Subject: Electric gripper for our small robot arms

Hello,

We sell small collaborative robot arms from a catalogue to schools, labs and small workshops. They keep asking for an electric parallel gripper with two fingers and its controller built in, because few of them have compressed air or room for another box. We expect to sell 600 a year.

It should open to 50 mm, press with 100 N on each finger and carry parts of 2 kg while the arm accelerates upward at 2.5 m/s². A full opening or closing should take no more than 0.8 s. If the arm cuts tool power, the part must stay gripped.

The arm's wrist is ISO 9409-1-50-4-M6: four M6 threads on a 50 mm circle, a 31.5 mm recess and a 6 mm pin hole. Its screws can be reached only from the gripper's side. Please stay within 170 mm from wrist face to fingertips, inside an 85 mm circle, and under 1.1 kg. Only the cable fitting may stand out further, to 65 mm from the axis.

The arm supplies 24 V DC, and the gripper may draw 28 W while it moves under full force. Our cable is 6 mm across with six cores: supply, ground, RS485, one input and one output.

It works indoors, in ordinary workshop dust. The electronics need IP40. Users must be able to take the jaws out for cleaning without opening the electronics, and to swap fingers for their own with one key and no realigning.

We are a small machining shop. There is no money for moulds or casting dies, and one fitter assembles everything with hand tools. It should cost us no more than €450 to make, bought parts included.

Regards

---

**What the grip asks for**

A 2 kg part accelerated upward at 2.5 m/s² pulls with 2 × (9.8 + 2.5) = 25 N. Two rubber pads at 100 N and a friction of 0.5 hold 100 N, four times that. The harder case is the guide: the pads press well above it and try to tip the jaws. A third case is one jaw meeting the work first, when it takes all the torque.

**Decisions**

1. **One pinion between two racks moves both jaws.** The racks lie on opposite sides of the pinion, so the jaws move equally and oppositely, and the drive stands upright in the body. The alternative is a screw with left and right threads. Two travels of 25 mm and two 12 mm nuts take 74 mm, and a 32 mm motor and brake on the end make 106 mm, against the 85 mm circle. Turning the drive through a right angle would add gears.

2. **The jaws slide in plain T-slots.** The pad centre is 39 mm above the middle of the slot and 5.5 mm to the side of the rack's pitch line. On a slider 43.5 mm long, the guide carries about 2 × 39/43.5 + 2 × 5.5/43.5 + tan 20° = 2.4 times the grip. Ball guides would cut the friction, but they are two more precision purchases, and their balls would sit in the dust. The cost aim settles it, provided the motor can pay for the friction.

3. **Motor and reducer are sized with that friction in.** At a friction of 0.2, 100 N on the pad needs 148 N on each rack. With a pitch radius of 5.5 mm, that is 1.63 N m on the pinion. A frameless 70 mN m motor and a reducer efficiency of 0.75 then need at least 31:1. At 2,400 rpm, 25 mm in 0.8 s allows at most 44:1. A stock two-stage planetary reducer of 33:1 lies between.
   - Pinion torque: 0.07 × 33 × 0.75 = 1.73 N m, or 157 N on each rack.
   - Force at the pad: 157/(1 + 2.4 × 0.2) = 106 N, or 116 N at a friction of 0.15.
   - Peak torque is 2.23 N m; the reducer is rated for 3 N m.

4. **The pinion's shaft is held at both ends.** With both jaws pressing, the side forces cancel. With one jaw alone at peak torque, the tooth force is 2.23/0.0055/cos 20° = 431 N. A plain bush 4 mm in bore and 3 mm long supports the free end. Even if it took all of this on the 2.5 mm of contact between the chamfers, it would see 43 MPa, and such bushes bear 140 MPa.

5. **A spring-applied brake keeps the grip.** It sits behind the motor, where 0.06 N m becomes 0.06 × 33 = 2 N m at the pinion, above the 1.73 N m that made the grip. It sets in 20 ms. Until then 1,120 µF on the board feed the motor: they store 0.32 J at 24 V, and 25 ms at 1.1 A in 5 ohm takes 0.15 J. The brake has its own feed, so the reservoir can't hold it open.

6. **The electronics lie under the drive.** A round board, 58 mm across, hangs on four standoffs behind the brake. A magnet on the motor shaft's tail faces an angle sensor in its middle, so no separate encoder is needed. The cable enters by an M12 gland. A notch in the board passes its cores, and a flat passes the motor and brake leads. Three keyed plugs are latched from below in the open foot. No wire reaches a moving jaw.

7. **The wrist plate goes on first, and the gripper slides onto it.** The M6 screws lie under the body. An open neck above the flange would have to admit the short arm of a 4 mm key, about 25 mm less some 3 mm in the screw's socket, which would raise the fingertips from 154 to about 176 mm. Instead, a separate plate is screwed to the wrist. It carries a round 45° dovetail; the closed gripper is set over it 2.5 mm off centre, slid under and wedged by two M4 cone-point screws beside the gland.

8. **One screw from above makes each jaw captive.** A dog-point screw through the slider runs in a closed groove in the slot's floor and ends the opening travel. On closing, the pads meet 0.5 mm before the groove ends. With both screws out, the motor runs the sliders out of mesh, and the electronics stay shut.

9. **Fingers are located by hollow dowels.** Two M3 screws, 8 mm apart, each pass through a 5 mm sleeve, so a finger returns to its place without setting. The grip tips the finger with 100 N × 31 mm, which puts about 250 N on the more heavily loaded screw. Fingers are 7075. The web below the pad is 5.5 mm thick over at least 12 mm of width, so it sees about 100 × 18/(12 × 5.5²/6) = 30 MPa. One jaw alone at peak torque takes up to 405 N, four times as much: 120 MPa, against some 500 MPa for 7075-T6. Each foot is cut on a slant to pass the other.

**Making 600 a year without moulds**

Metal pieces are cut from bar and plate.

- Housing, guide head, base plate and cover: 6061, milled, with turning first for the housing and base plate. The head is hard anodised as a running surface. Head and housing are tumbled to break the edges that hands meet.
- Sliders: 42CrMo4, milled with grinding stock, rack cut, hardened, ground and plated.
- Pinion: 16MnCr5, turned, broached, hobbed and case-hardened.
- Motor housing, motor cap and reducer plate: 6061, turned, with the bores of each cut in one chucking.
- Rotor shaft: stainless 303, turned, both journals ground in one holding. Magnet holder: turned brass.
- Fingers: milled and anodised. Pads: 2 mm nitrile, cut with a steel-rule die, which is cheap, and bonded on.
- Controller board: four-layer FR4, reflowed.
- Bought: reducer, motor kit, brake, bearings, bush, gland, connectors and screws.

**Assembly, from the head downward**

1. Press bush and dowels into the head. Slide in the greased sliders and fit the stop screws.
2. Screw the plate to the reducer, bond on the pinion, enter it from below with the jaws open, and screw the plate to the head.
3. Build the motor, bond on the sun gear, turn the shaft until it meshes, and tighten four long screws.
4. Add brake, magnet and standoffs. Pass the housing over the drive and screw it from inside.
5. Fit gland and cable, then the board, its plugs and the cover.
6. Slide in the base plate, fit the fingers, home the jaws and calibrate force against motor current.

**Check against the brief**

- Opening 50 mm: met, 25 mm per jaw.
- 100 N per finger: to be tested. The sum gives 106 N at a friction of 0.2, a thin margin, and the sliders' rounded ends shorten the guide a little. If it falls short, the squeeze must use more of the motor's 0.09 N m peak, but no more than 0.08 N m, which makes the 2 N m that the brake holds.
- 2 kg at 2.5 m/s²: met at a pad friction of 0.5, with the part's centre between the pads.
- 0.8 s: met; 73 rpm gives 42 mm/s, or 0.6 s, leaving 0.2 s for brake release and ramps.
- Grip kept without power: to be tested. The brake holds 2 N m against the 1.73 N m of the grip.
- Wrist: met; four M6 screws on 50 mm, a 31.5 mm spigot and a 6 mm pin, and all fixing is from the gripper's side.
- Size: met; 154 mm high of 170, 75 mm across of 85, gland to 56.7 mm of 65.
- Mass under 1.1 kg: to be weighed. The pieces add up to about 970 g.
- 28 W: to be tested. Shaft 17.6 W, copper 6 W, brake 3 W and logic 0.3 W make 27 W, a thin margin before diode and bridge losses. These must be added up; 2,000 rpm under full force would save 2.9 W and still take 0.72 s.
- Supply and cable: met; the gland takes 4 to 7 mm.
- IP40 for the electronics: to be tested. The cover's gap is at most 0.4 mm.
- Jaws out for cleaning, fingers swapped with one key: met.
- €450: not costed; parts, machining and assembly must be priced before release. Plain slots, a stock reducer and the absence of moulds serve it.
- One fitter, hand tools: not shown. The joints suit hand tools, but one assembly must be timed against 600 a year.

Weak spots still open: the slots have no wipers, so dust reaches the grease; wipers must be added, or a cleaning interval proved in dust. Force is inferred from motor current, so it drifts with friction; the drift must be measured and a recalibration interval set.

One need is missed: the brake has no hand release, so a hand caught as the power goes would stay under full grip until someone finds the key and slackens a finger's two screws. Before any gripper is sold, a release that works by hand from outside, without power or tools, and that a knock can't trip, must be built in and tried. Still to be worked out are how it lifts the brake's sprung plate, how it passes the housing's wall without costing the electronics their IP40, and whether a hand can then push the jaws apart through the 33:1 reducer. The model doesn't have this release yet.

design.py (build123d, millimetres) builds the pieces and their assembly, and ends with product, the parts list, where each made piece names the folder of its shop programs. Its other words: bodies: what moves as one, the first standing still; joins: how the copies of a body hold; joints: a tree, each at 0 in the pose drawn; stops: copies that meet at the end of a range; couples: gears, screws, belts and cables; cables: drawn only; order: each copy with the way it comes from, and how far; show: about six seconds of the product at work; stands: false if it is held, hung or bolted down; mounted: what a wall, door or bench holds; carries: the load of its use; yearly: how many are made in a year; spec: the ratings, loads, sizes and flows of such a product; drives: what moves each axis; tools: tool points with their payload; unit: two parts of one bought reducer or screw. Part 1 of 2:

FILE: design.py
"""Electric parallel gripper, 50 mm stroke: brushless motor, planetary reducer, one pinion and two rack sliders."""

import math

from build123d import *


# Metric screws by size: pitch, clearance hole, cap head, key
PITCH = {2: 0.4, 2.5: 0.45, 3: 0.5, 4: 0.7, 6: 1, 12: 1.5}
CLEAR = {2: 2.4, 2.5: 2.9, 3: 3.4, 6: 6.6}
CAP_D = {2: 3.8, 2.5: 4.5, 3: 5.5}
KEY = {2: 1.5, 2.5: 2, 3: 2.5}
SUNK_D = {2.5: 5.6, 3: 6.72, 6: 13.6}
SUNK_KEY = {2.5: 1.5, 3: 2}
DRILL_POINT, REAM_ROOM, SEAT_ROOM = 140, 0.7, 0.5
EDGE = 0.3  # broken edges and small lead-ins
LEAD_IN = 0.5
PLAY = 0.05  # of pilots, taken off the inner part

# Outside
FOOT_D = 75
BODY_L, BODY_W, BODY_R = 70, 54, 19
WRIST_Z = 4  # the wrist face; heights count from the tip of its pin
PLATE_T = 4.5
FOOT_Z = WRIST_Z + PLATE_T
SHOULDER_Z, SHOULDER_ANGLE, BLEND_R = 31.5, 30, 8
HEAD_Z, HEAD_H, HEAD_R = 87, 24, 3
LABEL_L, LABEL_H, LABEL_R, LABEL_DEPTH, LABEL_Z = 31, 18, 3, 0.3, 65.5
GLAND_Z, GLAND_AF, GLAND_NECK_D, GLAND_CAP_D = 20.5, 17, 15, 16.6
GLAND_STEPS = (0.9, 3.6, 7.7, 10, 13.8, 20)  # from the seat: hexagon, neck, cap's skirt, cap's hexagon, dome, end
GLAND_THREAD, GLAND_THREAD_L, GLAND_COLLAR_D, GLAND_SEAT_D, GLAND_SEAT_X = 12, 6, 14.5, 15, 36.7
CABLE_D = 6

# Guides and sliders
STROKE = 25
SLOT_Y, SLOT_Z, SLOT_W, SLOT_H, NECK_W = 11.5, 101.5, 14, 5, 7
SLIDER_L, SLIDER_TOP = 43.5, 112
GUIDE_PLAY = 0.08  # taken off the slider; anodising and plating use 0.04 of it
FLANGE_PLAY, ROOT_R, LIP_EDGE = 0.15, 0.5, 0.6
CHAMFER = 0.5
STOP_X, STOP_THREAD, STOP_L = 16.5, 3, 8  # dog-point screw, DIN 922, which comes out from above to free the slider
STOP_HEAD_D, STOP_HEAD_H, STOP_DOG_D, STOP_DOG_L = 4, 2.4, 2, 2
STOP_SEAT_D, STOP_REACH = 4.4, 1.5  # the dog stands this far below the slider
GROOVE_W, GROOVE_DEPTH = 3.5, 2.3  # in the slot's floor, 0.8 clear of the dog's tip
GREASE_X, GREASE_L, GREASE_W, GREASE_DEPTH = (-2, 9, 27), 10, 3, 0.6  # pockets across the slider's underside
LIP_GREASE_X, LIP_GREASE_Y, LIP_GREASE_W, LIP_GREASE_DEPTH = (0, 20), -5.4, 1.5, 0.3  # groove under the outer lip
OVERTRAVEL = 0.5  # left in the groove when the pads meet, so that thin work is squeezed

# Fingers, from the pad's seat and the underside
PAD_L, PAD_W, PAD_T = 29, 15, 2
FINGER_X = STROKE + PAD_T
FINGER_H, FINGER_W, FINGER_T, TIP_T, TIP_R, TAPER_Z = 46, 16, 8, 3.5, 3, 28
RELIEF_DEPTH, RELIEF_Z, RELIEF_R, RELIEF_TOP_R = 2.5, 16, 4, 1
TOE_X, RIB_H, LUG_H = -7.5, 9, 6
SLANT_X = 5.7  # where the slant that clears the other finger leaves the blade's side
FINGER_SCREW_PITCH = 8
FINGER_DOWEL_D, FINGER_DOWEL_BORE, FINGER_DOWEL_L = 5, 3.2, 4  # a hollow dowel round each screw clocks the finger
FINGER_DOWEL_GRIP, FINGER_DOWEL_SLIP, FINGER_DOWEL_ROOM = 0.015, 0.025, 0.2
SLIDER_THREAD_L = 7

# Rack and pinion
MODULE, TEETH, PRESSURE_ANGLE, BACKLASH = 0.5, 22, 20, 0.04
PITCH_R, TOOTH_PITCH = MODULE * TEETH / 2, math.pi * MODULE
RACK_GAPS = range(-5, 20)  # counted from the gap that faces the pinion with the jaws open
RACK_LEAD_IN = 1.2  # the rack runs out at the inner end, so that the slider can leave the pinion
PINION_Z, PINION_W, PINION_ROOM_D, PINION_GLUE = 100.2, 6, 13, 0.04
PINION_TURN = math.degrees(STROKE / PITCH_R)
SUPPORT_BORE, SUPPORT_D, SUPPORT_W = 4, 5.5, 3  # wrapped plain bush ISO 3547, which carries the pinion when one jaw meets the work or its stop first
SUPPORT_Z = SLOT_Z + SLOT_H
SUPPORT_GRIP, SUPPORT_PLAY, SUPPORT_EDGE = 0.03, 0.03, 0.2  # the bush's bore closes by the grip in its reamed seat, and keeps the play

# Reducer: a stock 32 mm gearhead of two stages, which hangs by its face on a plate in the head
RATIO, EFFICIENCY = 33, 0.75
REDUCER_Z, REDUCER_D, REDUCER_L = 95, 32, 36.5
NOSE_D, NOSE_L, FACE_BOLT_R, FACE_THREAD_L = 16, 2, 13, 4
FLANGE_D, REAR_FLANGE_W, REAR_FLANGE_T, BOLT_R = 44, 33, 6, 19
REDUCER_ROOM_D, FRONT_WALL_T = 27, 11  # the front wall holds the output bearings
OUTPUT_D, OUTPUT_FLAT = 6, 0.5
SUN_D, SUN_L, SUN_BORE, SUN_FLAT = 6.4, 5, 3, 0.4
MOUNT_D, MOUNT_T, MOUNT_BOLT_R, MOUNT_FIT, FACE_SCREW_SUNK = 45, 3, 19.5, 0.03, 0.15

# Motor, brake and encoder
MOTOR_RATED, MOTOR_PEAK, MOTOR_RPM = 0.07, 0.09, 2400  # N m
MOTOR_W, MOTOR_L, MOTOR_PILOT_D, MOTOR_PILOT_H, SPIGOT_H, SHAFT_HOLE_D = 36, 17, 16, 3.5, 1.5, 7
MOTOR_Z = REDUCER_Z - REDUCER_L - MOTOR_L
STATOR_D, STATOR_BORE, STACK_L = 32, 18.6, 8
WINDING_D, WINDING_BORE, WINDING_L, WINDING_ROOM = 30, 20, 2.5, 0.5
STACK_Z = MOTOR_Z + SPIGOT_H + WINDING_ROOM + WINDING_L
ROTOR_D, ROTOR_BORE, ROTOR_L = 18, 6, 9
BOND = 0.04  # adhesive gap on a diameter
SEAT_FIT, JOURNAL_FIT = 0.03, 0.004  # of bonded outer rings and pressed inner rings
FLOATING_FIT = 0.01  # the rear outer ring slides in its seat above the wave washer
BEARING_BORE, BEARING_D, BEARING_W, WAVE_T = 4, 9, 4, 0.5  # 684
SEAT_D, REAR_SEAT_D, JOURNAL_D = BEARING_D + SEAT_FIT, BEARING_D + FLOATING_FIT, BEARING_BORE + JOURNAL_FIT
FRONT_BEARING_Z, REAR_BEARING_Z = STACK_Z + STACK_L + WINDING_L + WINDING_ROOM, MOTOR_Z + SPIGOT_H - BEARING_W
RUNNING_GAP = 0.5  # at the ends of the reducer's gears and of the brake's hub
SUN_Z = MOTOR_Z + MOTOR_L + MOTOR_PILOT_H + RUNNING_GAP
SHOULDER_D, COLLAR_D, STEP_L, SHAFT_FLAT, SHAFT_EDGE, STEP_EDGE = 5.4, 8, 1, 0.5, 0.3, 0.2
CAP_T, LEAD_NOTCH_W, LEAD_NOTCH_H, LEAD_NOTCH_X = 4, 6, 4.5, 17
CAP_Z = MOTOR_Z - CAP_T
BRAKE_D, BRAKE_L, BRAKE_BOLT_R, HUB_D, HUB_L, DISC_D = 28, 11, 11.5, 8, 8, 18
BRAKE_Z, HUB_Z = CAP_Z - BRAKE_L, CAP_Z - RUNNING_GAP - HUB_L
MAGNET_D, MAGNET_T, MAGNET_GAP = 6, 2.5, 3  # from the board, 1.25 above the angle sensor
HOLDER_D, HOLDER_L = 8, 5

# Controller board and cover, on four standoffs behind the motor
STANDOFF_L, STANDOFF_AF, STANDOFF_STUD, STANDOFF_THREAD_L, STANDOFF_ANGLE = 17, 4.5, 3, 6, 67.5
PCB_T, PCB_HOLE_D = 1.6, 2.7
BOARD_D, BOARD_EDGE_X, BOARD_NOTCH_W, BOARD_R = 58, 23.5, 14, 1  # a flat passes the leads and a notch the cable
BOARD_Z = CAP_Z - STANDOFF_L - PCB_T
MAGNET_Z = BOARD_Z + PCB_T + MAGNET_GAP
COVER_T, COVER_PLAY, BOSS_D, BOSS_H = 1.5, 0.4, 6, 2.7
COVER_Z = BOARD_Z - BOSS_H - COVER_T
BRIDGE_AT, GAP_PAD_L, GAP_PAD_T = (-1, -8.5), 10, 3

# Inside of the housing
BORE_D, BORE_Z = 60, 32
POCKET_L, POCKET_W, POCKET_R = 59, 49, 23
DECK_T, DECK_HOLE_D = 6, 45
HEAD_SCREW_X, HEAD_SCREW_Y, HEAD_DOWEL_X = 24, 9, 26
DOWEL_D, DOWEL_L, DOWEL_SLIP, DOWEL_GRIP = 3, 10, 0.05, 0.02
HEAD_THREAD_L = 7

# Foot: a round 45 degree dovetail on the base plate enters the housing's bore and slides under its wall; two screws beside the gland wedge it tight
DOVETAIL_D, DOVETAIL_X, DOVETAIL_H, DOVETAIL_LAND, DOVETAIL_ROOM = 59.6, 2.5, 5, 0.7, 0.3
BASE_SCREW_D, BASE_SCREW_L, BASE_SCREW_TIP_D, BASE_SCREW_ANGLE = 4, 10, 1, 16  # cone-point set screws
BASE_SCREW_Z = FOOT_Z + DOVETAIL_H - BASE_SCREW_D / 2
FOOT_DOWEL_X, FOOT_DOWEL_L, FOOT_DOWEL_IN, FOOT_SLOT_DEPTH = -34, 6, 3.5, 3  # clocks the gripper
WRIST_PCD, WRIST_PIN_D, WRIST_PILOT_D = 50, 6, 31.5  # ISO 9409-1-50-4-M6
WRIST_PILOT_H, WRIST_PILOT_FIT, WRIST_PIN_L = 2, 0.015, 12
WRIST_ROOM_D, PLATE_BORE = 14, 16  # room for the M6 heads, and a lightening hole

# Molex Pico-Lock sockets on the board's underside: pitch, length beyond the end pins, height, depth, wall, the plug's length outside
SOCKET_PITCH, SOCKET_END, SOCKET_H, SOCKET_DEPTH, SOCKET_WALL, PLUG_OUT = 1.5, 2.625, 2, 6.1, 0.3, 1.5
PLUG_GRIP, WIRE_D = 0.04, 1
# Ways, x and y of the mouth, and the way that it faces
SOCKETS = {"Supply": (6, -14.5, 0, 180), "Motor": (3, 16, -7, 0), "Brake": (2, 16, 7, 0)}


def polar(r, *angles):
    return [(r * math.cos(math.radians(a)), r * math.sin(math.radians(a))) for a in angles]


BASE_ANGLES = (180 - BASE_SCREW_ANGLE, 180 + BASE_SCREW_ANGLE)
FOOT_DOWELS = [(FOOT_DOWEL_X, 0)]
FOOT_SLOT_X = (FOOT_DOWEL_X - LEAD_IN, FOOT_DOWEL_X + DOVETAIL_X + LEAD_IN)  # centres of the ends of the dowel's slot
WRIST_SCREWS = polar(WRIST_PCD / 2, *range(45, 360, 90))
WRIST_PINS = polar(WRIST_PCD / 2, 90)
HEAD_SCREWS = [(i * HEAD_SCREW_X, j * HEAD_SCREW_Y) for i, j in ((1, 1), (-1, 1), (-1, -1), (1, -1))]
HEAD_DOWELS = polar(HEAD_DOWEL_X, 0, 180)
REDUCER_SCREWS = polar(MOUNT_BOLT_R, 0, 180)
FACE_SCREWS = polar(FACE_BOLT_R, *range(45, 360, 90))
MOTOR_SCREWS = polar(BOLT_R, *range(45, 360, 90))
BRAKE_SCREWS = polar(BRAKE_BOLT_R, 60, 180, 300)
BOARD_SCREWS = polar(BOLT_R, STANDOFF_ANGLE, 180 + STANDOFF_ANGLE)
COVER_SCREWS = polar(BOLT_R, -STANDOFF_ANGLE, 180 - STANDOFF_ANGLE)
STANDOFFS = BOARD_SCREWS + COVER_SCREWS
FINGER_SCREWS = (-FINGER_SCREW_PITCH / 2, FINGER_SCREW_PITCH / 2)

UP = (Align.CENTER, Align.CENTER, Align.MIN)
DOWN = (Align.CENTER, Align.CENTER, Align.MAX)
CUT = Mode.SUBTRACT


def point_length(d):
    return d / 2 / math.tan(math.radians(DRILL_POINT / 2))


def drill_depth(d, thread):
    """Full-diameter depth of the tap drill under a blind thread."""
    return thread + 3 * PITCH[d]


def pilot_drill(d):
    """The stock drill ahead of a reamer."""
    return round(d - 0.2, 1)


def turned(*points):
    """A solid of revolution about z through (radius, z) points."""
    with BuildPart() as solid:
        with BuildSketch(Plane.XZ):
            with BuildLine():
                Polyline(*points, close=True)
            make_face()
        revolve(axis=Axis.Z)
    return solid.part


def blind_hole(d, depth, drill, drilled):
    """A hole down from z = 0: d across to depth, then the drill's own diameter and its point."""
    return turned((0, 0), (d / 2, 0), (d / 2, -depth), (drill / 2, -depth), (drill / 2, -drilled), (0, -drilled - point_length(drill)))


def tapped_hole(d, thread):
    return blind_hole(d, thread, d - PITCH[d], drill_depth(d, thread))


def reamed_hole(d, depth):
    return blind_hole(d, depth, pilot_drill(d), depth + REAM_ROOM)


def dowel_seat(d, depth):
    """A reamed seat down from z = 0, over the flat floor that its drill leaves."""
    drill = pilot_drill(d)
    return turned((0, 0), (d / 2, 0), (d / 2, -depth), (drill / 2, -depth), (drill / 2, -depth - SEAT_ROOM), (0, -depth - SEAT_ROOM))


def from_below(z, spots):
    """Places on a face at height z that looks down."""
    return [Pos(x, y, z) * Rot(180, 0, 0) for x, y in spots]


def from_above(z, spots):
    return [Pos(x, y, z) for x, y in spots]


def rims(part, d, z):
    """The circular edges of diameter d at height z."""
    return [e for e in part.edges().filter_by(GeomType.CIRCLE) if abs(2 * e.radius - d) < 0.01 and abs(e.arc_center.Z - z) < 0.01]


def corner(sketch, x, y):
    return sketch.vertices().sort_by_distance((x, y, 0))[0]


def edges_at(part, *spots):
    """The edge that passes nearest to each spot."""
    return [min(part.edges(), key=lambda e: e.distance_to(spot)) for spot in spots]


def d_section(d, flat):
    """A round section with one flat toward +x."""
    with BuildSketch() as section:
        Circle(d / 2)
        with Locations((d - flat, 0)):
            Rectangle(d, d, mode=CUT)
    return section.sketch


def turned_square(width):
    """The square of motor or reducer, its corners turned off."""
    with BuildSketch() as square:
        Rectangle(width, width)
        Circle(FLANGE_D / 2, mode=Mode.INTERSECT)
    return square.sketch


DOVETAIL_ROOT_R = DOVETAIL_D / 2 - DOVETAIL_H
DOVETAIL_TOP = DOVETAIL_H + DOVETAIL_LAND


def base_screw_places(z):
    """On the dovetail's rim, level with the screws and facing out."""
    return [Pos(DOVETAIL_X, 0, z) * Rot(0, 0, angle) * Pos(DOVETAIL_D / 2, 0, 0) * Rot(0, 90, 0) for angle in BASE_ANGLES]


def make_housing():
    """Origin on the axis, level with the base plate's top."""
    top, shoulder, ceiling = HEAD_Z - FOOT_Z, SHOULDER_Z - FOOT_Z, DOVETAIL_TOP + DOVETAIL_ROOM
    cone_r = BODY_W / 2 - 3
    cone_top = shoulder + (FOOT_D / 2 - cone_r) / math.tan(math.radians(SHOULDER_ANGLE))
    with BuildPart() as housing:
        # round foot with its shoulder, and the flattened body blended into it
        with BuildSketch(Plane.XZ) as foot:
            Polygon((0, 0), (FOOT_D / 2, 0), (FOOT_D / 2, shoulder), (cone_r, cone_top), (0, cone_top), align=None)
            fillet(corner(foot, FOOT_D / 2, shoulder), BLEND_R)
        revolve(axis=Axis.Z)
        with BuildSketch():
            RectangleRounded(BODY_L, BODY_W, BODY_R)
        extrude(amount=top)
        walls = [f for f in housing.faces() if f.bounding_box().min.Z < cone_top < f.center().Z]
        fillet([e for f in walls for e in f.edges() if e.bounding_box().max.Z < cone_top], BLEND_R)
        with BuildSketch(Plane.XZ.offset(BODY_W / 2)):
            with Locations((0, LABEL_Z - FOOT_Z)):
                RectangleRounded(LABEL_L, LABEL_H, LABEL_R)
        extrude(amount=-LABEL_DEPTH, mode=CUT)
        # board room, drive pocket and the opening in the deck
        for d, depth in ((BORE_D, BORE_Z - FOOT_Z), (DECK_HOLE_D, top)):
            Cylinder(d / 2, depth, align=UP, mode=CUT)
        with BuildSketch():
            RectangleRounded(POCKET_L, POCKET_W, POCKET_R)
        extrude(amount=top - DECK_T, mode=CUT)
        chamfer(rims(housing, FOOT_D, 0), EDGE)
        chamfer(rims(housing, BORE_D, 0) + rims(housing, DECK_HOLE_D, top), LEAD_IN)
        with Locations(from_above(top, HEAD_SCREWS)):
            Cylinder(CLEAR[3] / 2, DECK_T, align=DOWN, mode=CUT)
        with Locations(from_above(top, HEAD_DOWELS)):
            Cylinder((DOWEL_D + DOWEL_SLIP) / 2, DECK_T, align=DOWN, mode=CUT)
        # undercut, screws and dowel of the dovetail
        with Locations((DOVETAIL_X, 0)):
            Cone(DOVETAIL_ROOT_R, DOVETAIL_ROOT_R + ceiling, ceiling, align=UP, mode=CUT)
        with Locations(base_screw_places(BASE_SCREW_Z - FOOT_Z)):
            Cylinder(BASE_SCREW_D / 2, 2 * BASE_SCREW_L, align=UP, mode=CUT)
        with Locations(from_below(0, FOOT_DOWELS)):
            add(reamed_hole(DOWEL_D - DOWEL_GRIP, FOOT_DOWEL_IN), mode=CUT)
        with Locations(Pos(-GLAND_SEAT_X, 0, GLAND_Z - FOOT_Z) * Rot(0, -90, 0)):
            Cylinder(GLAND_SEAT_D / 2, 2, align=UP, mode=CUT)
            Cylinder(GLAND_THREAD / 2, 10, align=DOWN, mode=CUT)
    return housing.part


# Centres of the ends of the right jaw's stop groove
GROOVE_X = (STOP_X - STROKE - OVERTRAVEL + (GROOVE_W - STOP_DOG_D) / 2, STOP_X - (GROOVE_W - STOP_DOG_D) / 2)


def make_guide_head():
    """Origin in the middle of the underside."""
    floor, support, ceiling = SLOT_Z - HEAD_Z, SUPPORT_Z - HEAD_Z, REDUCER_Z + MOUNT_T - HEAD_Z
    with BuildPart() as head:
        with BuildSketch():
            RectangleRounded(BODY_L, BODY_W, BODY_R)
        extrude(amount=HEAD_H)
        fillet(head.edges().group_by(Axis.Z)[-1], HEAD_R)
        with BuildSketch(Plane.YZ) as slots:
            with Locations((-SLOT_Y, floor), (SLOT_Y, floor)):
                Rectangle(SLOT_W, SLOT_H, align=UP[1:])
                Rectangle(NECK_W, HEAD_H, align=UP[1:])
            chamfer([corner(slots, y + side * NECK_W / 2, floor + SLOT_H) for y in (-SLOT_Y, SLOT_Y) for side in (-1, 1)], LIP_EDGE)
        extrude(amount=BODY_L, both=True, mode=CUT)
        with BuildSketch(Plane.XY.offset(floor)):
            with Locations([(side * sum(GROOVE_X) / 2, -side * SLOT_Y) for side in (1, -1)]):
                SlotCenterToCenter(GROOVE_X[1] - GROOVE_X[0], GROOVE_W)
        extrude(amount=-GROOVE_DEPTH, mode=CUT)
        # pilot of the reducer plate, room of the pinion and seat of its bush
        for d, depth in ((MOUNT_D, ceiling), (PINION_ROOM_D, support)):
            Cylinder(d / 2, depth, align=UP, mode=CUT)
        with Locations(from_below(support, [(0, 0)])):
            add(dowel_seat(SUPPORT_D, SUPPORT_W), mode=CUT)
        chamfer(rims(head, MOUNT_D, 0), LEAD_IN)
        chamfer(rims(head, SUPPORT_D, support), EDGE)
        with Locations(from_below(0, HEAD_SCREWS) + from_below(ceiling, REDUCER_SCREWS)):
            add(tapped_hole(3, HEAD_THREAD_L), mode=CUT)
        with Locations(from_below(0, HEAD_DOWELS)):
            add(reamed_hole(DOWEL_D - DOWEL_GRIP, DOWEL_L / 2), mode=CUT)
    return head.part


SLIDER_H, SLIDER_FLANGE_H = SLIDER_TOP - SLOT_Z, SLOT_H - GUIDE_PLAY
SLIDER_SHIFT = BODY_L - SLIDER_L  # the inner end is the body's outline, moved along by this
RACK_Y = SLOT_Y - PITCH_R  # pitch line, from the slider's middle
STOP_SEAT_DEPTH = SLIDER_H + STOP_REACH - STOP_L


def make_slider():
    """Origin on the underside, under the middle of the neck, abreast of the pinion when open. The rack faces +y."""
    outer = -SLOT_W / 2 + FLANGE_PLAY
    half, slope = TOOTH_PITCH / 4 + BACKLASH / 2, math.tan(math.radians(PRESSURE_ANGLE))
    with BuildPart() as slider:
        with BuildSketch(Plane.YZ) as section:
            with Locations((outer, 0)):
                Rectangle(RACK_Y + MODULE - outer, SLIDER_FLANGE_H, align=Align.MIN)
            Rectangle(NECK_W - GUIDE_PLAY, SLIDER_H, align=UP[1:])
            fillet([corner(section, side * NECK_W / 2, SLIDER_FLANGE_H) for side in (-1, 1)], ROOT_R)
        extrude(amount=BODY_L, both=True)
        for shift in (0, SLIDER_SHIFT):
            with BuildSketch():
                with Locations((shift, SLOT_Y)):
                    RectangleRounded(BODY_L, BODY_W, BODY_R)
            extrude(amount=SLIDER_H, mode=Mode.INTERSECT)
        chamfer(slider.edges().group_by(Axis.Z)[-1], CHAMFER)
        chamfer(slider.edges().group_by(Axis.Z)[0], EDGE)
        with BuildSketch():
            root, mouth = half - 1.25 * MODULE * slope, half + 1.25 * MODULE * slope
            with Locations([(k * TOOTH_PITCH, RACK_Y) for k in RACK_GAPS]):
                Polygon((-root, -1.25 * MODULE), (root, -1.25 * MODULE), (mouth, 1.25 * MODULE), (-mouth, 1.25 * MODULE), align=None)
            with Locations((SLIDER_SHIFT - BODY_L / 2, RACK_Y + MODULE)):
                RegularPolygon(RACK_LEAD_IN, 4)
        extrude(amount=SLIDER_FLANGE_H, mode=CUT)
        # grease pockets
        with BuildSketch():
            with Locations([(x, 0) for x in GREASE_X]):
                SlotOverall(GREASE_L, GREASE_W, rotation=90)
        extrude(amount=GREASE_DEPTH, mode=CUT)
        fillet(slider.edges().filter_by_position(Axis.Z, GREASE_DEPTH - 0.01, GREASE_DEPTH + 0.01), ROOT_R)
        with BuildSketch(Plane.XY.offset(SLIDER_FLANGE_H)):
            with Locations((sum(LIP_GREASE_X) / 2, LIP_GREASE_Y)):
                SlotCenterToCenter(LIP_GREASE_X[1] - LIP_GREASE_X[0], LIP_GREASE_W)
        extrude(amount=-LIP_GREASE_DEPTH, mode=CUT)
        with Locations([(FINGER_X + x, 0, SLIDER_H) for x in FINGER_SCREWS]):
            add(tapped_hole(3, SLIDER_THREAD_L), mode=CUT)
            add(dowel_seat(FINGER_DOWEL_D - FINGER_DOWEL_GRIP, FINGER_DOWEL_L / 2), mode=CUT)
        with Locations((STOP_X, 0, SLIDER_H)):
            CounterBoreHole(STOP_THREAD / 2, STOP_SEAT_D / 2, STOP_SEAT_DEPTH)
    return slider.part


LUG_Y = -SLOT_Y - NECK_W / 2
LUG_CENTRE = (BODY_L / 2 - BODY_R - FINGER_X, BODY_R - BODY_W / 2)  # the lug's back follows the body's corner


def make_finger():
    """Origin on the underside, below the middle of the pad's seat. The pad faces -x and the lug reaches to -y."""
    side, taper = FINGER_W / 2, ((FINGER_T + TIP_T) / 2, (TAPER_Z + FINGER_H) / 2)
    with BuildPart() as finger:
        # rib with the relief under the pad, cut away on a slant to pass the other finger
        with BuildSketch(Plane.XZ) as rib:
            Polygon((TOE_X, 0), (FINGER_T, 0), (FINGER_T, RELIEF_Z), (RELIEF_DEPTH, RELIEF_Z), (RELIEF_DEPTH, RIB_H), (TOE_X, RIB_H), align=None)
            fillet(corner(rib, RELIEF_DEPTH, RIB_H), RELIEF_R)
        extrude(amount=side, both=True)
        with BuildSketch():
            Polygon((TOE_X, -side), (SLANT_X, side), (TOE_X, side), align=None)
        extrude(amount=RELIEF_Z, mode=CUT)
        chamfer(edges_at(finger, (TOE_X + 2, -side + 2.5, RIB_H), (TOE_X + 2, -side, RIB_H)), CHAMFER)
        # tapered blade
        with BuildSketch(Plane.XZ):
            Polygon((0, RELIEF_Z), (FINGER_T, RELIEF_Z), (FINGER_T, TAPER_Z), (TIP_T, FINGER_H), (0, FINGER_H), align=None)
        extrude(amount=side, both=True)
        fillet(finger.edges().filter_by(Axis.X).group_by(Axis.Z)[-1], TIP_R)
        # lug, flush with the slider's end
        with BuildSketch():
            with Locations((TOE_X, LUG_Y)):
                Rectangle(FINGER_T - TOE_X, -side - LUG_Y, align=Align.MIN)
            with Locations((-FINGER_X, 0)):
                RectangleRounded(BODY_L, BODY_W, BODY_R, mode=Mode.INTERSECT)
        extrude(amount=LUG_H)
        fillet(edges_at(finger, (RELIEF_DEPTH, -side / 2, RELIEF_Z)), RELIEF_TOP_R)
        seat = finger.faces().sort_by_distance((0, 0, TAPER_Z))[0].edges()
        back = edges_at(finger, (TIP_T, 0, FINGER_H), *[(x, y, z) for y in (-side, side) for x, z in (taper, (FINGER_T, RELIEF_Z))])
        lug = edges_at(finger, (0, LUG_Y, LUG_H), (TOE_X, -SLOT_Y, LUG_H), (TOE_X, LUG_Y, LUG_H / 2))  # its curved top edge is only tumbled
        chamfer([*seat, *back, *lug, *finger.edges().group_by(Axis.Z)[0]], CHAMFER)
        with Locations([(x, -SLOT_Y, LUG_H) for x in FINGER_SCREWS]):
            Hole(CLEAR[3] / 2, LUG_H)
        with Locations(from_below(0, [(x, -SLOT_Y) for x in FINGER_SCREWS])):
            add(dowel_seat(FINGER_DOWEL_D + FINGER_DOWEL_SLIP, FINGER_DOWEL_L / 2 + FINGER_DOWEL_ROOM), mode=CUT)
    return finger.part


def make_pad():
    """Flat, its length along y from the square end."""
    with BuildPart() as pad:
        with BuildSketch() as outline:
            Rectangle(PAD_W, PAD_L, align=UP[1:])
            fillet(outline.vertices().group_by(Axis.Y)[-1], TIP_R - CHAMFER)
        extrude(amount=PAD_T)
    return pad.part


def make_pinion():
    """Origin in the middle of the lower face. A tooth points along each way of y."""
    base, root, tip = PITCH_R * math.cos(math.radians(PRESSURE_ANGLE)), PITCH_R - 1.25 * MODULE, PITCH_R + MODULE

    def involute(r):
        angle = math.acos(min(base / r, 1))
        return math.degrees(math.tan(angle) - angle)

    def flank(r, side):
        """A point on the flank of the gap that lies along +x."""
        half_gap = math.degrees((TOOTH_PITCH / 4 + BACKLASH / 2) / PITCH_R)
        return polar(r, side * (half_gap + involute(r) - involute(PITCH_R)))[0]

    radii = [base + (tip + 0.1 - base) * k / 5 for k in range(6)]
    with BuildPart() as pinion:
        Cylinder(tip, PINION_W, align=UP)
        chamfer(pinion.edges().filter_by(GeomType.CIRCLE), EDGE)
        with BuildSketch(mode=Mode.PRIVATE) as gap:
            with BuildLine():
                for side in (1, -1):
                    Spline(*[flank(r, side) for r in radii])
                Polyline(flank(base, 1), flank(root, 1), flank(root, -1), flank(base, -1))
                Line(flank(radii[-1], 1), flank(radii[-1], -1))
            make_face()
        with BuildSketch():
            with PolarLocations(0, TEETH):
                add(gap.sketch)
        extrude(amount=PINION_W, mode=CUT)
        extrude(d_section(OUTPUT_D + PINION_GLUE, OUTPUT_FLAT), amount=PINION_W, mode=CUT)
    return pinion.part


def wrist_room(side):
    """Corners (x, y, radius) of the cut that bares two of the wrist screws, from one open end to the other."""
    r, far = WRIST_ROOM_D / 2, FOOT_D / 2
    y = WRIST_SCREWS[0][1] - r
    x = y + r * math.sqrt(2)
    return [(side * u, side * v, radius) for u, v, radius in ((-far, far - x + y, 0), (-x, y, r), (x, y, r), (far, far - x + y, 0))]


def make_base_plate():
    """Origin in the middle of the wrist face: the tool side of ISO 9409-1-50-4-M6, with its spigot and pin.
    The plate goes on the robot first, by four ISO 10642 M6x12; the closed gripper is then clamped on from the side."""
    pilot, rim = WRIST_PILOT_D - WRIST_PILOT_FIT, DOVETAIL_D / 2
    with BuildPart() as plate:
        with Locations((DOVETAIL_X, 0, PLATE_T)):
            add(turned((0, 0), (DOVETAIL_ROOT_R, 0), (rim, DOVETAIL_H), (rim, DOVETAIL_TOP - EDGE), (rim - EDGE, DOVETAIL_TOP), (0, DOVETAIL_TOP)))
        for side in (1, -1):
            with BuildSketch(Plane.XY.offset(PLATE_T)) as room:
                corners = wrist_room(side)
                Polygon(*[c[:2] for c in corners], (0, side * FOOT_D), align=None)
                fillet([corner(room, x, y) for x, y, radius in corners if radius], WRIST_ROOM_D / 2)
            extrude(amount=DOVETAIL_TOP, mode=CUT)
        Cylinder(FOOT_D / 2, PLATE_T, align=UP)
        Cylinder(pilot / 2, WRIST_PILOT_H, align=DOWN)
        Hole(PLATE_BORE / 2)
        chamfer(rims(plate, FOOT_D, 0) + rims(plate, FOOT_D, PLATE_T) + rims(plate, pilot, -WRIST_PILOT_H), EDGE)
        with Locations(from_above(PLATE_T, WRIST_SCREWS)):
            add(turned((0, 0), (SUNK_D[6] / 2, 0), (CLEAR[6] / 2, (CLEAR[6] - SUNK_D[6]) / 2), (CLEAR[6] / 2, -PLATE_T), (0, -PLATE_T)), mode=CUT)
        with Locations(WRIST_PINS):
            Hole((WRIST_PIN_D - DOWEL_GRIP) / 2)
        with BuildSketch(Plane.XY.offset(PLATE_T)):
            with Locations((sum(FOOT_SLOT_X) / 2, 0)):
                SlotCenterToCenter(FOOT_SLOT_X[1] - FOOT_SLOT_X[0], DOWEL_D + DOWEL_SLIP)
        extrude(amount=-FOOT_SLOT_DEPTH, mode=CUT)
    return plate.part


def make_bottom_cover():
    """Origin in the middle of the underside. It closes the housing's bore and takes the bridge's heat."""
    d = BORE_D - COVER_PLAY
    with BuildPart() as cover:
        Cylinder(d / 2, COVER_T, align=UP)
        chamfer(rims(cover, d, COVER_T), EDGE)
        with Locations(COVER_SCREWS):
            Cylinder(BOSS_D / 2, COVER_T + BOSS_H, align=UP)
        with Locations(from_below(0, COVER_SCREWS)):
            CounterSinkHole(CLEAR[2.5] / 2, SUNK_D[2.5] / 2, counter_sink_angle=90)
    return cover.part


def make_reducer_plate():
    """Origin in the middle of the face that lies on the reducer."""
    with BuildPart() as plate:
        Cylinder((MOUNT_D - MOUNT_FIT) / 2, MOUNT_T, align=UP)
        Hole(NOSE_D / 2)
        chamfer(plate.edges().filter_by(GeomType.CIRCLE), EDGE)
        with Locations(REDUCER_SCREWS):
            Hole(CLEAR[3] / 2)
        with Locations(from_above(MOUNT_T, FACE_SCREWS)):
            CounterSinkHole(CLEAR[3] / 2, SUNK_D[3] / 2 + FACE_SCREW_SUNK, counter_sink_angle=90)
    return plate.part


def make_motor_housing():
    """Origin in the middle of the open end."""
    stack_top, bearing = STACK_Z + STACK_L - MOTOR_Z, FRONT_BEARING_Z - MOTOR_Z
    with BuildPart() as housing:
        extrude(turned_square(MOTOR_W), amount=MOTOR_L)
        Cylinder((MOTOR_PILOT_D - PLAY) / 2, MOTOR_L + MOTOR_PILOT_H, align=UP)
        for d, depth in ((STATOR_D, stack_top), (WINDING_D + 2 * WINDING_ROOM, bearing), (SEAT_D, bearing + BEARING_W), (SHAFT_HOLE_D, MOTOR_L + MOTOR_PILOT_H)):
            Cylinder(d / 2, depth, align=UP, mode=CUT)
        chamfer(rims(housing, STATOR_D, 0) + rims(housing, SEAT_D, bearing) + rims(housing, MOTOR_PILOT_D - PLAY, MOTOR_L + MOTOR_PILOT_H), EDGE)
        with Locations(MOTOR_SCREWS):
            Hole(CLEAR[2.5] / 2)
        with Locations((STATOR_D / 2, 0)):
            Box(MOTOR_W / 4, LEAD_NOTCH_W, LEAD_NOTCH_H, align=UP, mode=CUT)
    return housing.part


def make_motor_cap():
    """Origin in the middle of the face that carries the brake."""
    top, spigot = CAP_T + SPIGOT_H, STATOR_D - PLAY
    with BuildPart() as cap:
        Cylinder(FLANGE_D / 2, CAP_T, align=UP)
        Cylinder(spigot / 2, top, align=UP)
        with Locations((0, 0, top)):
            CounterBoreHole(SHAFT_HOLE_D / 2, REAR_SEAT_D / 2, BEARING_W + WAVE_T)
        chamfer(rims(cap, spigot, top) + rims(cap, REAR_SEAT_D, top) + rims(cap, FLANGE_D, 0) + rims(cap, FLANGE_D, CAP_T), EDGE)
        for spots, d in ((MOTOR_SCREWS, CLEAR[2.5]), (STANDOFFS, 2.5), (BRAKE_SCREWS, 2)):
            with Locations(spots):
                Hole(d / 2)
        with BuildSketch():
            with Locations((LEAD_NOTCH_X + LEAD_NOTCH_W, 0)):
                SlotOverall(2 * LEAD_NOTCH_W, LEAD_NOTCH_W)
        extrude(amount=CAP_T, mode=CUT)
    return cap.part


SHAFT_Z, ROTOR_Z = MAGNET_Z + MAGNET_T, STACK_Z + (STACK_L - ROTOR_L) / 2
# Steps of the rotor shaft from its tail: diameter, height at which the step ends
SHAFT_STEPS = [(BEARING_BORE - BOND, REAR_BEARING_Z), (JOURNAL_D, REAR_BEARING_Z + BEARING_W), (SHOULDER_D, REAR_BEARING_Z + BEARING_W + STEP_L),
               (ROTOR_BORE - BOND, ROTOR_Z + ROTOR_L), (COLLAR_D, FRONT_BEARING_Z - STEP_L), (SHOULDER_D, FRONT_BEARING_Z),
               (JOURNAL_D, FRONT_BEARING_Z + BEARING_W), (BEARING_BORE - BOND, SUN_Z), (SUN_BORE - BOND, SUN_Z + SUN_L)]
# Flats for the brake's hub and the sun: from, to, distance from the axis
SHAFT_FLATS = [(SHAFT_Z, HUB_Z + HUB_L, (BEARING_BORE - BOND) / 2 - SHAFT_FLAT), (SUN_Z, SUN_Z + SUN_L, (SUN_BORE - BOND) / 2 - SUN_FLAT)]


def make_rotor_shaft():
    """Origin in the middle of the tail's end."""
    with BuildPart() as shaft:
        start = SHAFT_Z
        for d, end in SHAFT_STEPS:
            with Locations((0, 0, start - SHAFT_Z)):
                Cylinder(d / 2, end - start, align=UP)
            start = end
        ends = shaft.edges().group_by(Axis.Z)
        chamfer(ends[0] + ends[-1], SHAFT_EDGE)
        chamfer(rims(shaft, ROTOR_BORE - BOND, SHAFT_STEPS[2][1] - SHAFT_Z), STEP_EDGE)
        for low, high, flat in SHAFT_FLATS:
            with Locations((flat + BEARING_BORE / 2, 0, low - SHAFT_Z)):
                Box(BEARING_BORE, BEARING_BORE, high - low, align=UP, mode=CUT)
    return shaft.part


HOLDER_Z = HUB_Z - HOLDER_L


def make_magnet_holder():
    """Origin in the middle of the magnet's end."""
    with BuildPart() as holder:
        Cylinder(HOLDER_D / 2, HOLDER_L, align=UP)
        with Locations(Rot(180, 0, 0)):
            CounterBoreHole(BEARING_BORE / 2, (MAGNET_D + PLAY) / 2, SHAFT_Z - HOLDER_Z)
        chamfer(holder.edges().group_by(Axis.Z)[-1] + rims(holder, MAGNET_D + PLAY, 0), EDGE)
    return holder.part


def make_controller_board():
    """Origin in the middle of the underside, which carries the sockets. The angle sensor lies on top, under the rotor's magnet."""
    with BuildPart() as board:
        with BuildSketch() as outline:
            Circle(BOARD_D / 2)
            with Locations((BOARD_EDGE_X, 0)):
                Rectangle(BOARD_D, BOARD_D, align=(Align.MIN, Align.CENTER), mode=CUT)
            with Locations((-BOARD_EDGE_X, 0)):
                Rectangle(BOARD_D, BOARD_NOTCH_W, align=(Align.MAX, Align.CENTER), mode=CUT)
            fillet(outline.vertices().filter_by(lambda v: abs(v.Y) > BOARD_R), BOARD_R)
            with Locations(STANDOFFS):
                Circle(PCB_HOLE_D / 2, mode=CUT)
        extrude(amount=PCB_T)
    return board.part


# Bought parts


def make_reducer_case():
    """Origin in the middle of the mounting face. The ring's teeth and the output bearings are left out"""
    room = SUN_Z - RUNNING_GAP / 2 - REDUCER_Z
    with BuildPart() as case:
        Cylinder((NOSE_D - MOUNT_FIT) / 2, NOSE_L, align=UP)
        chamfer(case.edges().group_by(Axis.Z)[-1], EDGE)
        Cylinder(REDUCER_D / 2, REDUCER_L, align=DOWN)
        with Locations(FACE_SCREWS):
            Cylinder(3 / 2, FACE_THREAD_L, align=DOWN, mode=CUT)
        with Locations((0, 0, -REDUCER_L)):
            add(extrude(turned_square(REAR_FLANGE_W), amount=REAR_FLANGE_T, mode=Mode.PRIVATE))
            Cylinder(MOTOR_PILOT_D / 2, REAR_FLANGE_T, align=UP, mode=CUT)
        chamfer(rims(case, MOTOR_PILOT_D, -REDUCER_L), LEAD_IN)
        with Locations(from_above(-REDUCER_L, MOTOR_SCREWS)):
            Cylinder(2.5 / 2, REAR_FLANGE_T, align=UP, mode=CUT)
        with Locations((0, 0, room)):
            Cylinder(REDUCER_ROOM_D / 2, -room - FRONT_WALL_T, align=UP, mode=CUT)
        Hole((OUTPUT_D + PLAY) / 2)
    return case.part


def make_reducer_output():
    """Origin level with the mounting face: the shaft with its flat and journal."""
    pinion, start = PINION_Z - REDUCER_Z, SUN_Z + SUN_L + RUNNING_GAP - REDUCER_Z
    with BuildPart() as output:
        with Locations((0, 0, start)):
            Cylinder(REDUCER_ROOM_D / 2 - RUNNING_GAP, -start - FRONT_WALL_T - RUNNING_GAP, align=UP)
            Cylinder(OUTPUT_D / 2, pinion - start, align=UP)
        extrude(Pos(0, 0, pinion) * d_section(OUTPUT_D, OUTPUT_FLAT), amount=PINION_W)
        chamfer(output.edges().group_by(Axis.Z)[-1], EDGE)
        Cylinder(SUPPORT_BORE / 2, SUPPORT_Z + SUPPORT_W - REDUCER_Z, align=UP)
        chamfer(output.edges().group_by(Axis.Z)[-1], EDGE)
    return output.part


def make_reducer_sun():
    """It comes loose with the reducer, to be bonded to the motor's shaft. The teeth, which have a lead-in, are left out"""
    with BuildPart() as sun:
        Cylinder(SUN_D / 2, SUN_L, align=UP)
        chamfer(sun.edges().group_by(Axis.Z)[-1], LEAD_IN)
        extrude(d_section(SUN_BORE, SUN_FLAT), amount=SUN_L, mode=CUT)
        chamfer(sun.faces().sort_by(Axis.Z)[0].inner_wires()[0].edges(), EDGE)
    return sun.part


def make_stator():
    """Origin at the foot of the stack, which has a winding head at each end."""
    with BuildPart() as stator:
        with Locations((0, 0, -WINDING_L)):
            Cylinder(WINDING_D / 2, STACK_L + 2 * WINDING_L, align=UP)
            Cylinder(WINDING_BORE / 2, STACK_L + 2 * WINDING_L, align=UP, mode=CUT)
        fillet(stator.edges().filter_by(GeomType.CIRCLE), 1)
        Cylinder((STATOR_D - BOND) / 2, STACK_L, align=UP)
        Hole(STATOR_BORE / 2)
    return stator.part


def make_ring(outside, bore, length):
    with BuildPart() as ring:
        Cylinder(outside / 2, length, align=UP)
        Hole(bore / 2)
    return ring.part


def make_bearing(bore, outside, width):
    """Inner and outer ring, without balls and shields"""
    race = bore + 0.32 * (outside - bore)
    with BuildPart() as inner:
        add(make_ring(race, bore, width))
        chamfer(rims(inner, bore, 0) + rims(inner, bore, width), 0.15)
    with BuildPart() as outer:
        add(make_ring(outside, race + 0.4, width))
        chamfer(rims(outer, outside, 0) + rims(outer, outside, width), 0.15)
    return inner.part, outer.part


def make_pinion_bush():
    """At its free size, before it is pressed in. The butt joint and the lining are left out"""
    with BuildPart() as bush:
        add(make_ring(SUPPORT_D + SUPPORT_GRIP, SUPPORT_BORE + SUPPORT_GRIP + SUPPORT_PLAY, SUPPORT_W))
        chamfer(bush.edges().filter_by(GeomType.CIRCLE), SUPPORT_EDGE)
    return bush.part


DISC_Z, DISC_T = HUB_Z + HUB_L - 3, 1.5


def make_brake_body():
    """Origin in the middle of the free face."""
    with BuildPart() as body:
        Cylinder(BRAKE_D / 2, BRAKE_L, align=UP)
        chamfer(body.edges().filter_by(GeomType.CIRCLE), EDGE)
        Hole(HUB_D / 2 + 0.5)
        with Locations((0, 0, DISC_Z - BRAKE_Z - 0.1)):
            Cylinder(DISC_D / 2 + 0.5, DISC_T + 0.2, align=UP, mode=CUT)
        with Locations(BRAKE_SCREWS):
            Hole(CLEAR[2] / 2)
    return body.part


def make_brake_disc():
    """Hub and friction disc."""
    with BuildPart() as disc:
        Cylinder(HUB_D / 2, HUB_L, align=UP)
        with Locations((0, 0, DISC_Z - HUB_Z)):
            Cylinder(DISC_D / 2, DISC_T, align=UP)
        extrude(d_section(BEARING_BORE, SHAFT_FLAT), amount=HUB_L, mode=CUT)
    return disc.part


def make_gland():
    """Origin on the seat, the thread toward -z."""
    hexagon, neck, skirt, cap, dome, end = GLAND_STEPS
    flats, corners = GLAND_AF / 2, GLAND_AF / 2 * 1.13
    with BuildPart() as gland:
        with BuildSketch(Plane.XY.offset(-GLAND_THREAD_L)):
            RegularPolygon(flats, 6, major_radius=False, rotation=30)
        extrude(amount=GLAND_THREAD_L + end)
        add(turned((CABLE_D / 2, -GLAND_THREAD_L), (GLAND_THREAD / 2 - 0.8, -GLAND_THREAD_L), (GLAND_THREAD / 2, 0.8 - GLAND_THREAD_L), (GLAND_THREAD / 2, 0),
                   (GLAND_COLLAR_D / 2, 0), (GLAND_COLLAR_D / 2, hexagon), (corners, hexagon + EDGE), (corners, neck - EDGE), (flats - 0.1, neck),
                   (GLAND_NECK_D / 2, neck), (GLAND_NECK_D / 2, skirt), (GLAND_CAP_D / 2, skirt), (GLAND_CAP_D / 2, cap), (corners, cap + CHAMFER),
                   (corners, dome - EDGE), (GLAND_CAP_D / 2, dome), (GLAND_CAP_D / 2, end), (CABLE_D / 2, end)), mode=Mode.INTERSECT)
        fillet(rims(gland, GLAND_CAP_D, end), 2)
    return gland.part


def make_cap_screw(d, length):
    with BuildPart() as screw:
        Cylinder(CAP_D[d] / 2, d, align=UP)
        Cylinder(d / 2, length, align=DOWN)
        ends = screw.edges().group_by(Axis.Z)
        chamfer(ends[0] + ends[-1], d / 10)
        with BuildSketch(Plane.XY.offset(d)):
            RegularPolygon(KEY[d] / 2, 6, major_radius=False)
        extrude(amount=-0.55 * d, mode=CUT)
    return screw.part


def make_sunk_screw(d, length):
    with BuildPart() as screw:
        add(turned((0, 0), (SUNK_D[d] / 2, 0), (d / 2, (d - SUNK_D[d]) / 2), (d / 2, -length), (0, -length)))
        with BuildSketch():
            RegularPolygon(SUNK_KEY[d] / 2, 6, major_radius=False)
        extrude(amount=-0.45 * d, mode=CUT)
    return screw.part


def make_base_screw():
    """Origin where the cone begins, the point toward -z."""
    r, tip = BASE_SCREW_D / 2, BASE_SCREW_TIP_D / 2
    end = BASE_SCREW_L - r + tip
    with BuildPart() as screw:
        add(turned((0, tip - r), (tip, tip - r), (r, 0), (r, end - EDGE), (r - EDGE, end), (0, end)))
        with BuildSketch(Plane.XY.offset(end)):
            RegularPolygon(r / 2, 6, major_radius=False)
        extrude(amount=-2.5, mode=CUT)
    return screw.part


def make_stop_pin():
    with BuildPart() as pin:
        Cylinder(STOP_HEAD_D / 2, STOP_HEAD_H, align=UP)
        Cylinder(STOP_THREAD / 2, STOP_L - STOP_DOG_L, align=DOWN)
        Cylinder(STOP_DOG_D / 2, STOP_L, align=DOWN)
        chamfer(pin.edges().group_by(Axis.Z)[0], 0.2)
        with Locations((0, 0, STOP_HEAD_H)):
            Box(STOP_HEAD_D + 1, 0.5, 1, align=DOWN, mode=CUT)
    return pin.part


def make_dowel(d, length):
    with BuildPart() as dowel:
        Cylinder(d / 2, length, align=UP)
        chamfer(dowel.edges().filter_by(GeomType.CIRCLE), d / 10)
    return dowel.part


def make_finger_dowel():
    with BuildPart() as dowel:
        add(make_ring(FINGER_DOWEL_D, FINGER_DOWEL_BORE, FINGER_DOWEL_L))
        chamfer(rims(dowel, FINGER_DOWEL_D, 0) + rims(dowel, FINGER_DOWEL_D, FINGER_DOWEL_L), EDGE)
    return dowel.part


def make_standoff():
    """Origin on the shoulder, the stud toward -z."""
    with BuildPart() as standoff:
        with BuildSketch():
            RegularPolygon(STANDOFF_AF / 2, 6, major_radius=False)
        extrude(amount=STANDOFF_L)
        Cylinder(2.5 / 2, STANDOFF_STUD, align=DOWN)
        with Locations((0, 0, STANDOFF_L)):
            Hole(2.5 / 2, STANDOFF_THREAD_L)
    return standoff.part


def make_magnet():
    with BuildPart() as magnet:
        Cylinder(MAGNET_D / 2, MAGNET_T, align=UP)
        chamfer(magnet.edges().filter_by(GeomType.CIRCLE), 0.2)
    return magnet.part


def make_gap_pad():
    with BuildPart() as pad:
        Box(GAP_PAD_L, GAP_PAD_L, GAP_PAD_T, align=UP)
    return pad.part


def make_connector(ways):
    """Socket and its keyed plug: pins along x, origin in the middle of the mouth, which faces +z. Contacts and latch are left out"""
    length, inside = (ways - 1) * SOCKET_PITCH + 2 * SOCKET_END, SOCKET_DEPTH - SOCKET_H

    def block(tight):
        with BuildPart() as plug:
            with Locations((0, 0, PLUG_OUT)):
                Box(length - SOCKET_END + tight, SOCKET_H - 2 * SOCKET_WALL + tight, inside + PLUG_OUT, align=DOWN)
                with Locations((0, SOCKET_H / 2 - SOCKET_WALL)):
                    Box(ways * SOCKET_PITCH / 2, 2 * SOCKET_WALL, inside / 2 + PLUG_OUT, align=DOWN)
        return plug.part

    with BuildPart() as socket:
        Box(length, SOCKET_H, SOCKET_DEPTH, align=DOWN)
        add(block(0), mode=CUT)
    return socket.part, block(PLUG_GRIP)


def socket_place(name):
    _, x, y, turn = SOCKETS[name]
    return Pos(x, y, BOARD_Z - SOCKET_H / 2) * Rot(0, 0, turn) * Rot(0, 90, 0) * Rot(0, 0, -90)

if __name__ == "__main__":
    jaws = [Rot(0, 0, angle) for angle in (0, 180)]
    slider, finger, pad = make_slider(), make_finger(), make_pad()
    inner_684, outer_684 = make_bearing(BEARING_BORE, BEARING_D, BEARING_W)
    sockets = {name: make_connector(SOCKETS[name][0]) for name in SOCKETS}
    m2x16, m25x5, m25x25, m3x8, m3x12 = (make_cap_screw(*size) for size in ((2, 16), (2.5, 5), (2.5, 25), (3, 8), (3, 12)))
    cover_screw, face_screw, base_screw = make_sunk_screw(2.5, 10), make_sunk_screw(3, 6), make_base_screw()
    dowel, finger_dowel, stop_pin, standoff = make_dowel(DOWEL_D, DOWEL_L), make_finger_dowel(), make_stop_pin(), make_standoff()
    assembly = Compound(children=[
        Pos(0, 0, HEAD_Z) * make_guide_head(),  # Guide head-1
        Pos(0, 0, FOOT_Z) * make_housing(),  # Housing-1
        Pos(0, 0, WRIST_Z) * make_base_plate(),  # Base plate-1
        Pos(0, 0, COVER_Z) * make_bottom_cover(),  # Bottom cover-1
        Pos(-GLAND_SEAT_X, 0, GLAND_Z) * Rot(0, -90, 0) * make_gland(),  # Cable gland-1
        *[jaw * Pos(0, -SLOT_Y, SLOT_Z) * slider for jaw in jaws],  # Slider
        *[jaw * Pos(FINGER_X, 0, SLIDER_TOP) * finger for jaw in jaws],  # Finger
        *[jaw * Pos(STROKE, 0, SLIDER_TOP + RELIEF_Z + CHAMFER) * Plane.YZ.location * pad for jaw in jaws],  # Pad
        *[jaw * Pos(FINGER_X + x, -SLOT_Y, SLIDER_TOP + LUG_H) * m3x12 for jaw in jaws for x in FINGER_SCREWS],  # Finger screw
        *[jaw * Pos(FINGER_X + x, -SLOT_Y, SLIDER_TOP - FINGER_DOWEL_L / 2) * finger_dowel for jaw in jaws for x in FINGER_SCREWS],  # Finger dowel
        *[jaw * Pos(STOP_X, -SLOT_Y, SLIDER_TOP - STOP_SEAT_DEPTH) * stop_pin for jaw in jaws],  # Stop pin
        Pos(0, 0, PINION_Z) * make_pinion(),  # Pinion-1
        Pos(0, 0, SUPPORT_Z) * make_pinion_bush(),  # Pinion bush-1
        Pos(0, 0, REDUCER_Z) * make_reducer_case(),  # Reducer case-1
        Pos(0, 0, REDUCER_Z) * make_reducer_output(),  # Reducer output-1
        Pos(0, 0, SUN_Z) * make_reducer_sun(),  # Reducer sun-1
        Pos(0, 0, REDUCER_Z) * make_reducer_plate(),  # Reducer plate-1
        *[place * face_screw for place in from_above(REDUCER_Z + MOUNT_T - FACE_SCREW_SUNK, FACE_SCREWS)],  # Face screw
        *[place * m3x8 for place in from_below(REDUCER_Z, REDUCER_SCREWS)],  # Reducer screw
        Pos(0, 0, MOTOR_Z) * make_motor_housing(),  # Motor housing-1
        Pos(0, 0, CAP_Z) * make_motor_cap(),  # Motor cap-1
        Pos(0, 0, STACK_Z) * make_stator(),  # Stator-1
        Pos(0, 0, ROTOR_Z) * make_ring(ROTOR_D, ROTOR_BORE, ROTOR_L),  # Rotor-1
        Pos(0, 0, SHAFT_Z) * make_rotor_shaft(),  # Rotor shaft-1
        *[Pos(0, 0, z) * inner_684 for z in (FRONT_BEARING_Z, REAR_BEARING_Z)],  # Rotor bearing inner ring
        *[Pos(0, 0, z) * outer_684 for z in (FRONT_BEARING_Z, REAR_BEARING_Z)],  # Rotor bearing outer ring
        Pos(0, 0, REAR_BEARING_Z - WAVE_T) * make_ring(BEARING_D - 0.2, SHAFT_HOLE_D, WAVE_T),  # Wave washer-1
        *[place * m25x25 for place in from_below(CAP_Z, MOTOR_SCREWS)],  # Motor screw
        Pos(0, 0, BRAKE_Z) * make_brake_body(),  # Brake body-1
        Pos(0, 0, HUB_Z) * make_brake_disc(),  # Brake disc-1
        *[place * m2x16 for place in from_below(BRAKE_Z, BRAKE_SCREWS)],  # Brake screw
        Pos(0, 0, HOLDER_Z) * make_magnet_holder(),  # Magnet holder-1
        Pos(0, 0, MAGNET_Z) * make_magnet(),  # Encoder magnet-1
        *[place * standoff for place in from_below(CAP_Z, STANDOFFS)],  # Standoff
        Pos(0, 0, BOARD_Z) * make_controller_board(),  # Controller board-1
        Pos(*BRIDGE_AT, COVER_Z + COVER_T) * make_gap_pad(),  # Thermal pad-1
        *[place * m25x5 for place in from_below(BOARD_Z, BOARD_SCREWS)],  # Board screw
        socket_place("Supply") * sockets["Supply"][0],  # Supply socket-1
        socket_place("Supply") * sockets["Supply"][1],  # Supply plug-1
        socket_place("Motor") * sockets["Motor"][0],  # Motor socket-1
        socket_place("Motor") * sockets["Motor"][1],  # Motor plug-1
        socket_place("Brake") * sockets["Brake"][0],  # Brake socket-1
        socket_place("Brake") * sockets["Brake"][1],  # Brake plug-1
        *[place * m3x12 for place in from_below(HEAD_Z - DECK_T, HEAD_SCREWS)],  # Head screw
        *[place * dowel for place in from_above(HEAD_Z - DOWEL_L / 2, HEAD_DOWELS)],  # Dowel
        *[place * cover_screw for place in from_below(COVER_Z, COVER_SCREWS)],  # Cover screw
        Pos(FOOT_DOWEL_X, 0, FOOT_Z + FOOT_DOWEL_IN - FOOT_DOWEL_L) * make_dowel(DOWEL_D, FOOT_DOWEL_L),  # Foot dowel-1
        Pos(*WRIST_PINS[0], 0) * make_dowel(WRIST_PIN_D, WRIST_PIN_L),  # Wrist pin-1
        *[place * base_screw for place in base_screw_places(BASE_SCREW_Z)],  # Base screw
    ])


def copies(name, count):
    return [f"{name}-{k + 1}" for k in range(count)]


def made(folder, material, finish):
    return {"folder": folder, "material": material, "finish": finish}


def unit(name, material, finish, grams, **more):
    return {"bought": name, "material": material, "finish": finish, "grams": grams, **more}


def thread(male, d, start, end):
    return {"male": male, "d": d, "pitch": PITCH[d], "from": start, "to": end}


def put(names, way, travel):
    return {"put": names if isinstance(names, list) else [names], "from": way, "travel": travel}


ALUMINIUM, BRAKE = "aluminium 6061-T6", "spring-applied brake 28 x 11, 24 V 3 W, 0.06 N m, sets in 20 ms"
REDUCER = "planetary reducer 32 x 36.5, two stages, 33:1, 3 N m"
MOTOR = "frameless brushless motor 32 x 8, 24 V 18 W, 70 mN m, 5 ohm"
BELOW, ABOVE, PLUS_X, MINUS_X = [0, 0, -1], [0, 0, 1], [1, 0, 0], [-1, 0, 0]
GLAND_IN, GLAND_OUT = GLAND_THREAD_L - GLAND_SEAT_X, -GLAND_SEAT_X - GLAND_STEPS[-1]
PAD_Z = SLIDER_TOP + RELIEF_Z + CHAMFER + PAD_L / 2
PINION_RATED, PINION_PEAK = MOTOR_RATED * RATIO * EFFICIENCY, MOTOR_PEAK * RATIO * EFFICIENCY  # N m
# Each rack gets 157 N at rated torque. The pad's height and offset and the mesh load the guide with 2.4 times the grip,
# which leaves 116 N on the pad at a friction of 0.15 in grease, and 106 N at 0.2.
GRIP_FORCE = 100  # N on each jaw
GREASE = "lithium grease with PTFE, NLGI 2"
COLOURS = ("red", "black", "white", "green", "yellow", "blue")
RINGS = [[f"Rotor bearing {ring} ring-{k}" for ring in ("inner", "outer")] for k in (1, 2)]


def entries(name):
    """Where each wire enters the plug of that name."""
    ways = SOCKETS[name][0]
    spots = [(socket_place(name) * Pos((k - (ways - 1) / 2) * SOCKET_PITCH, 0, PLUG_OUT)).position for k in range(ways)]
    return sorted([round(v, 3) for v in spot] for spot in spots)


def wire(colour, *points):
    return {"d": WIRE_D, "finish": f"{colour} plastic", "through": [["frame", point, way] for point, way in points]}


def supply_core(k, x, y, z):
    """From the cable's end in the gland, down through the board's notch and into the plug."""
    return wire(COLOURS[k], ([GLAND_IN, y * 0.4, GLAND_Z + (-1) ** k * WIRE_D / 2], PLUS_X), ([1 - BOARD_EDGE_X, y * 0.8, z], PLUS_X), ([x, y, z], PLUS_X))


def round_the_board(x, y, z):
    """Down between the board's flat and the wall, and in under the board to a plug."""
    bend = 3.5 * WIRE_D
    return ([BOARD_EDGE_X + bend, y, z + bend], BELOW), ([BOARD_EDGE_X, y, z], MINUS_X), ([x, y, z], MINUS_X)


def motor_lead(k, x, y, z):
    """From the winding through the notches of housing and cap."""
    side, out, drop = (k - 1) * SOCKET_PITCH, STACK_Z - WINDING_L / 2, (LEAD_NOTCH_X + FLANGE_D / 2) / 2
    return wire(COLOURS[3 + k], ([WINDING_D / 2, side, out], PLUS_X), ([drop, side, MOTOR_Z - 1], BELOW), ([drop, side, CAP_Z], BELOW), *round_the_board(x, y, z))


def brake_lead(k, x, y, z):
    start, out = math.sqrt(BRAKE_D ** 2 / 4 - y ** 2), BRAKE_Z + BRAKE_L / 3
    return wire(COLOURS[k], ([start, y, out], PLUS_X), ([FLANGE_D / 2 - 3, y, out], PLUS_X), *round_the_board(x, y, z))


product = {
    "name": "Electric parallel gripper",
    "yearly": 600,
    "pieces": {
        "Guide head": made("guide_head", ALUMINIUM, "black anodised"),
        "Housing": made("housing", ALUMINIUM, "anodised aluminium"),
        "Base plate": made("base_plate", ALUMINIUM, "anodised aluminium"),
        "Bottom cover": made("bottom_cover", ALUMINIUM, "aluminium"),
        "Slider": made("slider", "alloy steel 42CrMo4", "satin chrome"),
        "Finger": made("finger", "aluminium 7075-T6", "anodised aluminium"),
        "Pad": made("pad", "rubber NBR", "black rubber"),
        "Pinion": made("pinion", "case-hardening steel 16MnCr5", "steel"),
        "Reducer plate": made("reducer_plate", ALUMINIUM, "aluminium"),
        "Motor housing": made("motor_housing", ALUMINIUM, "aluminium"),
        "Motor cap": made("motor_cap", ALUMINIUM, "aluminium"),
        "Rotor shaft": made("rotor_shaft", "stainless steel 303", "stainless steel"),
        "Magnet holder": made("magnet_holder", "brass C360", "brass"),
        "Controller board": made("controller_board", "FR4", "green plastic"),
        "Reducer case": unit(REDUCER, "steel", "blackened steel", 108,
                             threads=[*[thread(False, 2.5, [x, y, -REDUCER_L], [x, y, REAR_FLANGE_T - REDUCER_L]) for x, y in MOTOR_SCREWS],
                                      *[thread(False, 3, [x, y, 0], [x, y, -FACE_THREAD_L]) for x, y in FACE_SCREWS]]),
        "Reducer output": unit(REDUCER, "steel", "steel", 53),
        "Reducer sun": unit(REDUCER, "steel", "steel", 1),
        "Stator": unit(MOTOR, "copper", "copper", 36),
        "Rotor": unit(MOTOR, "steel", "nickel", 15),
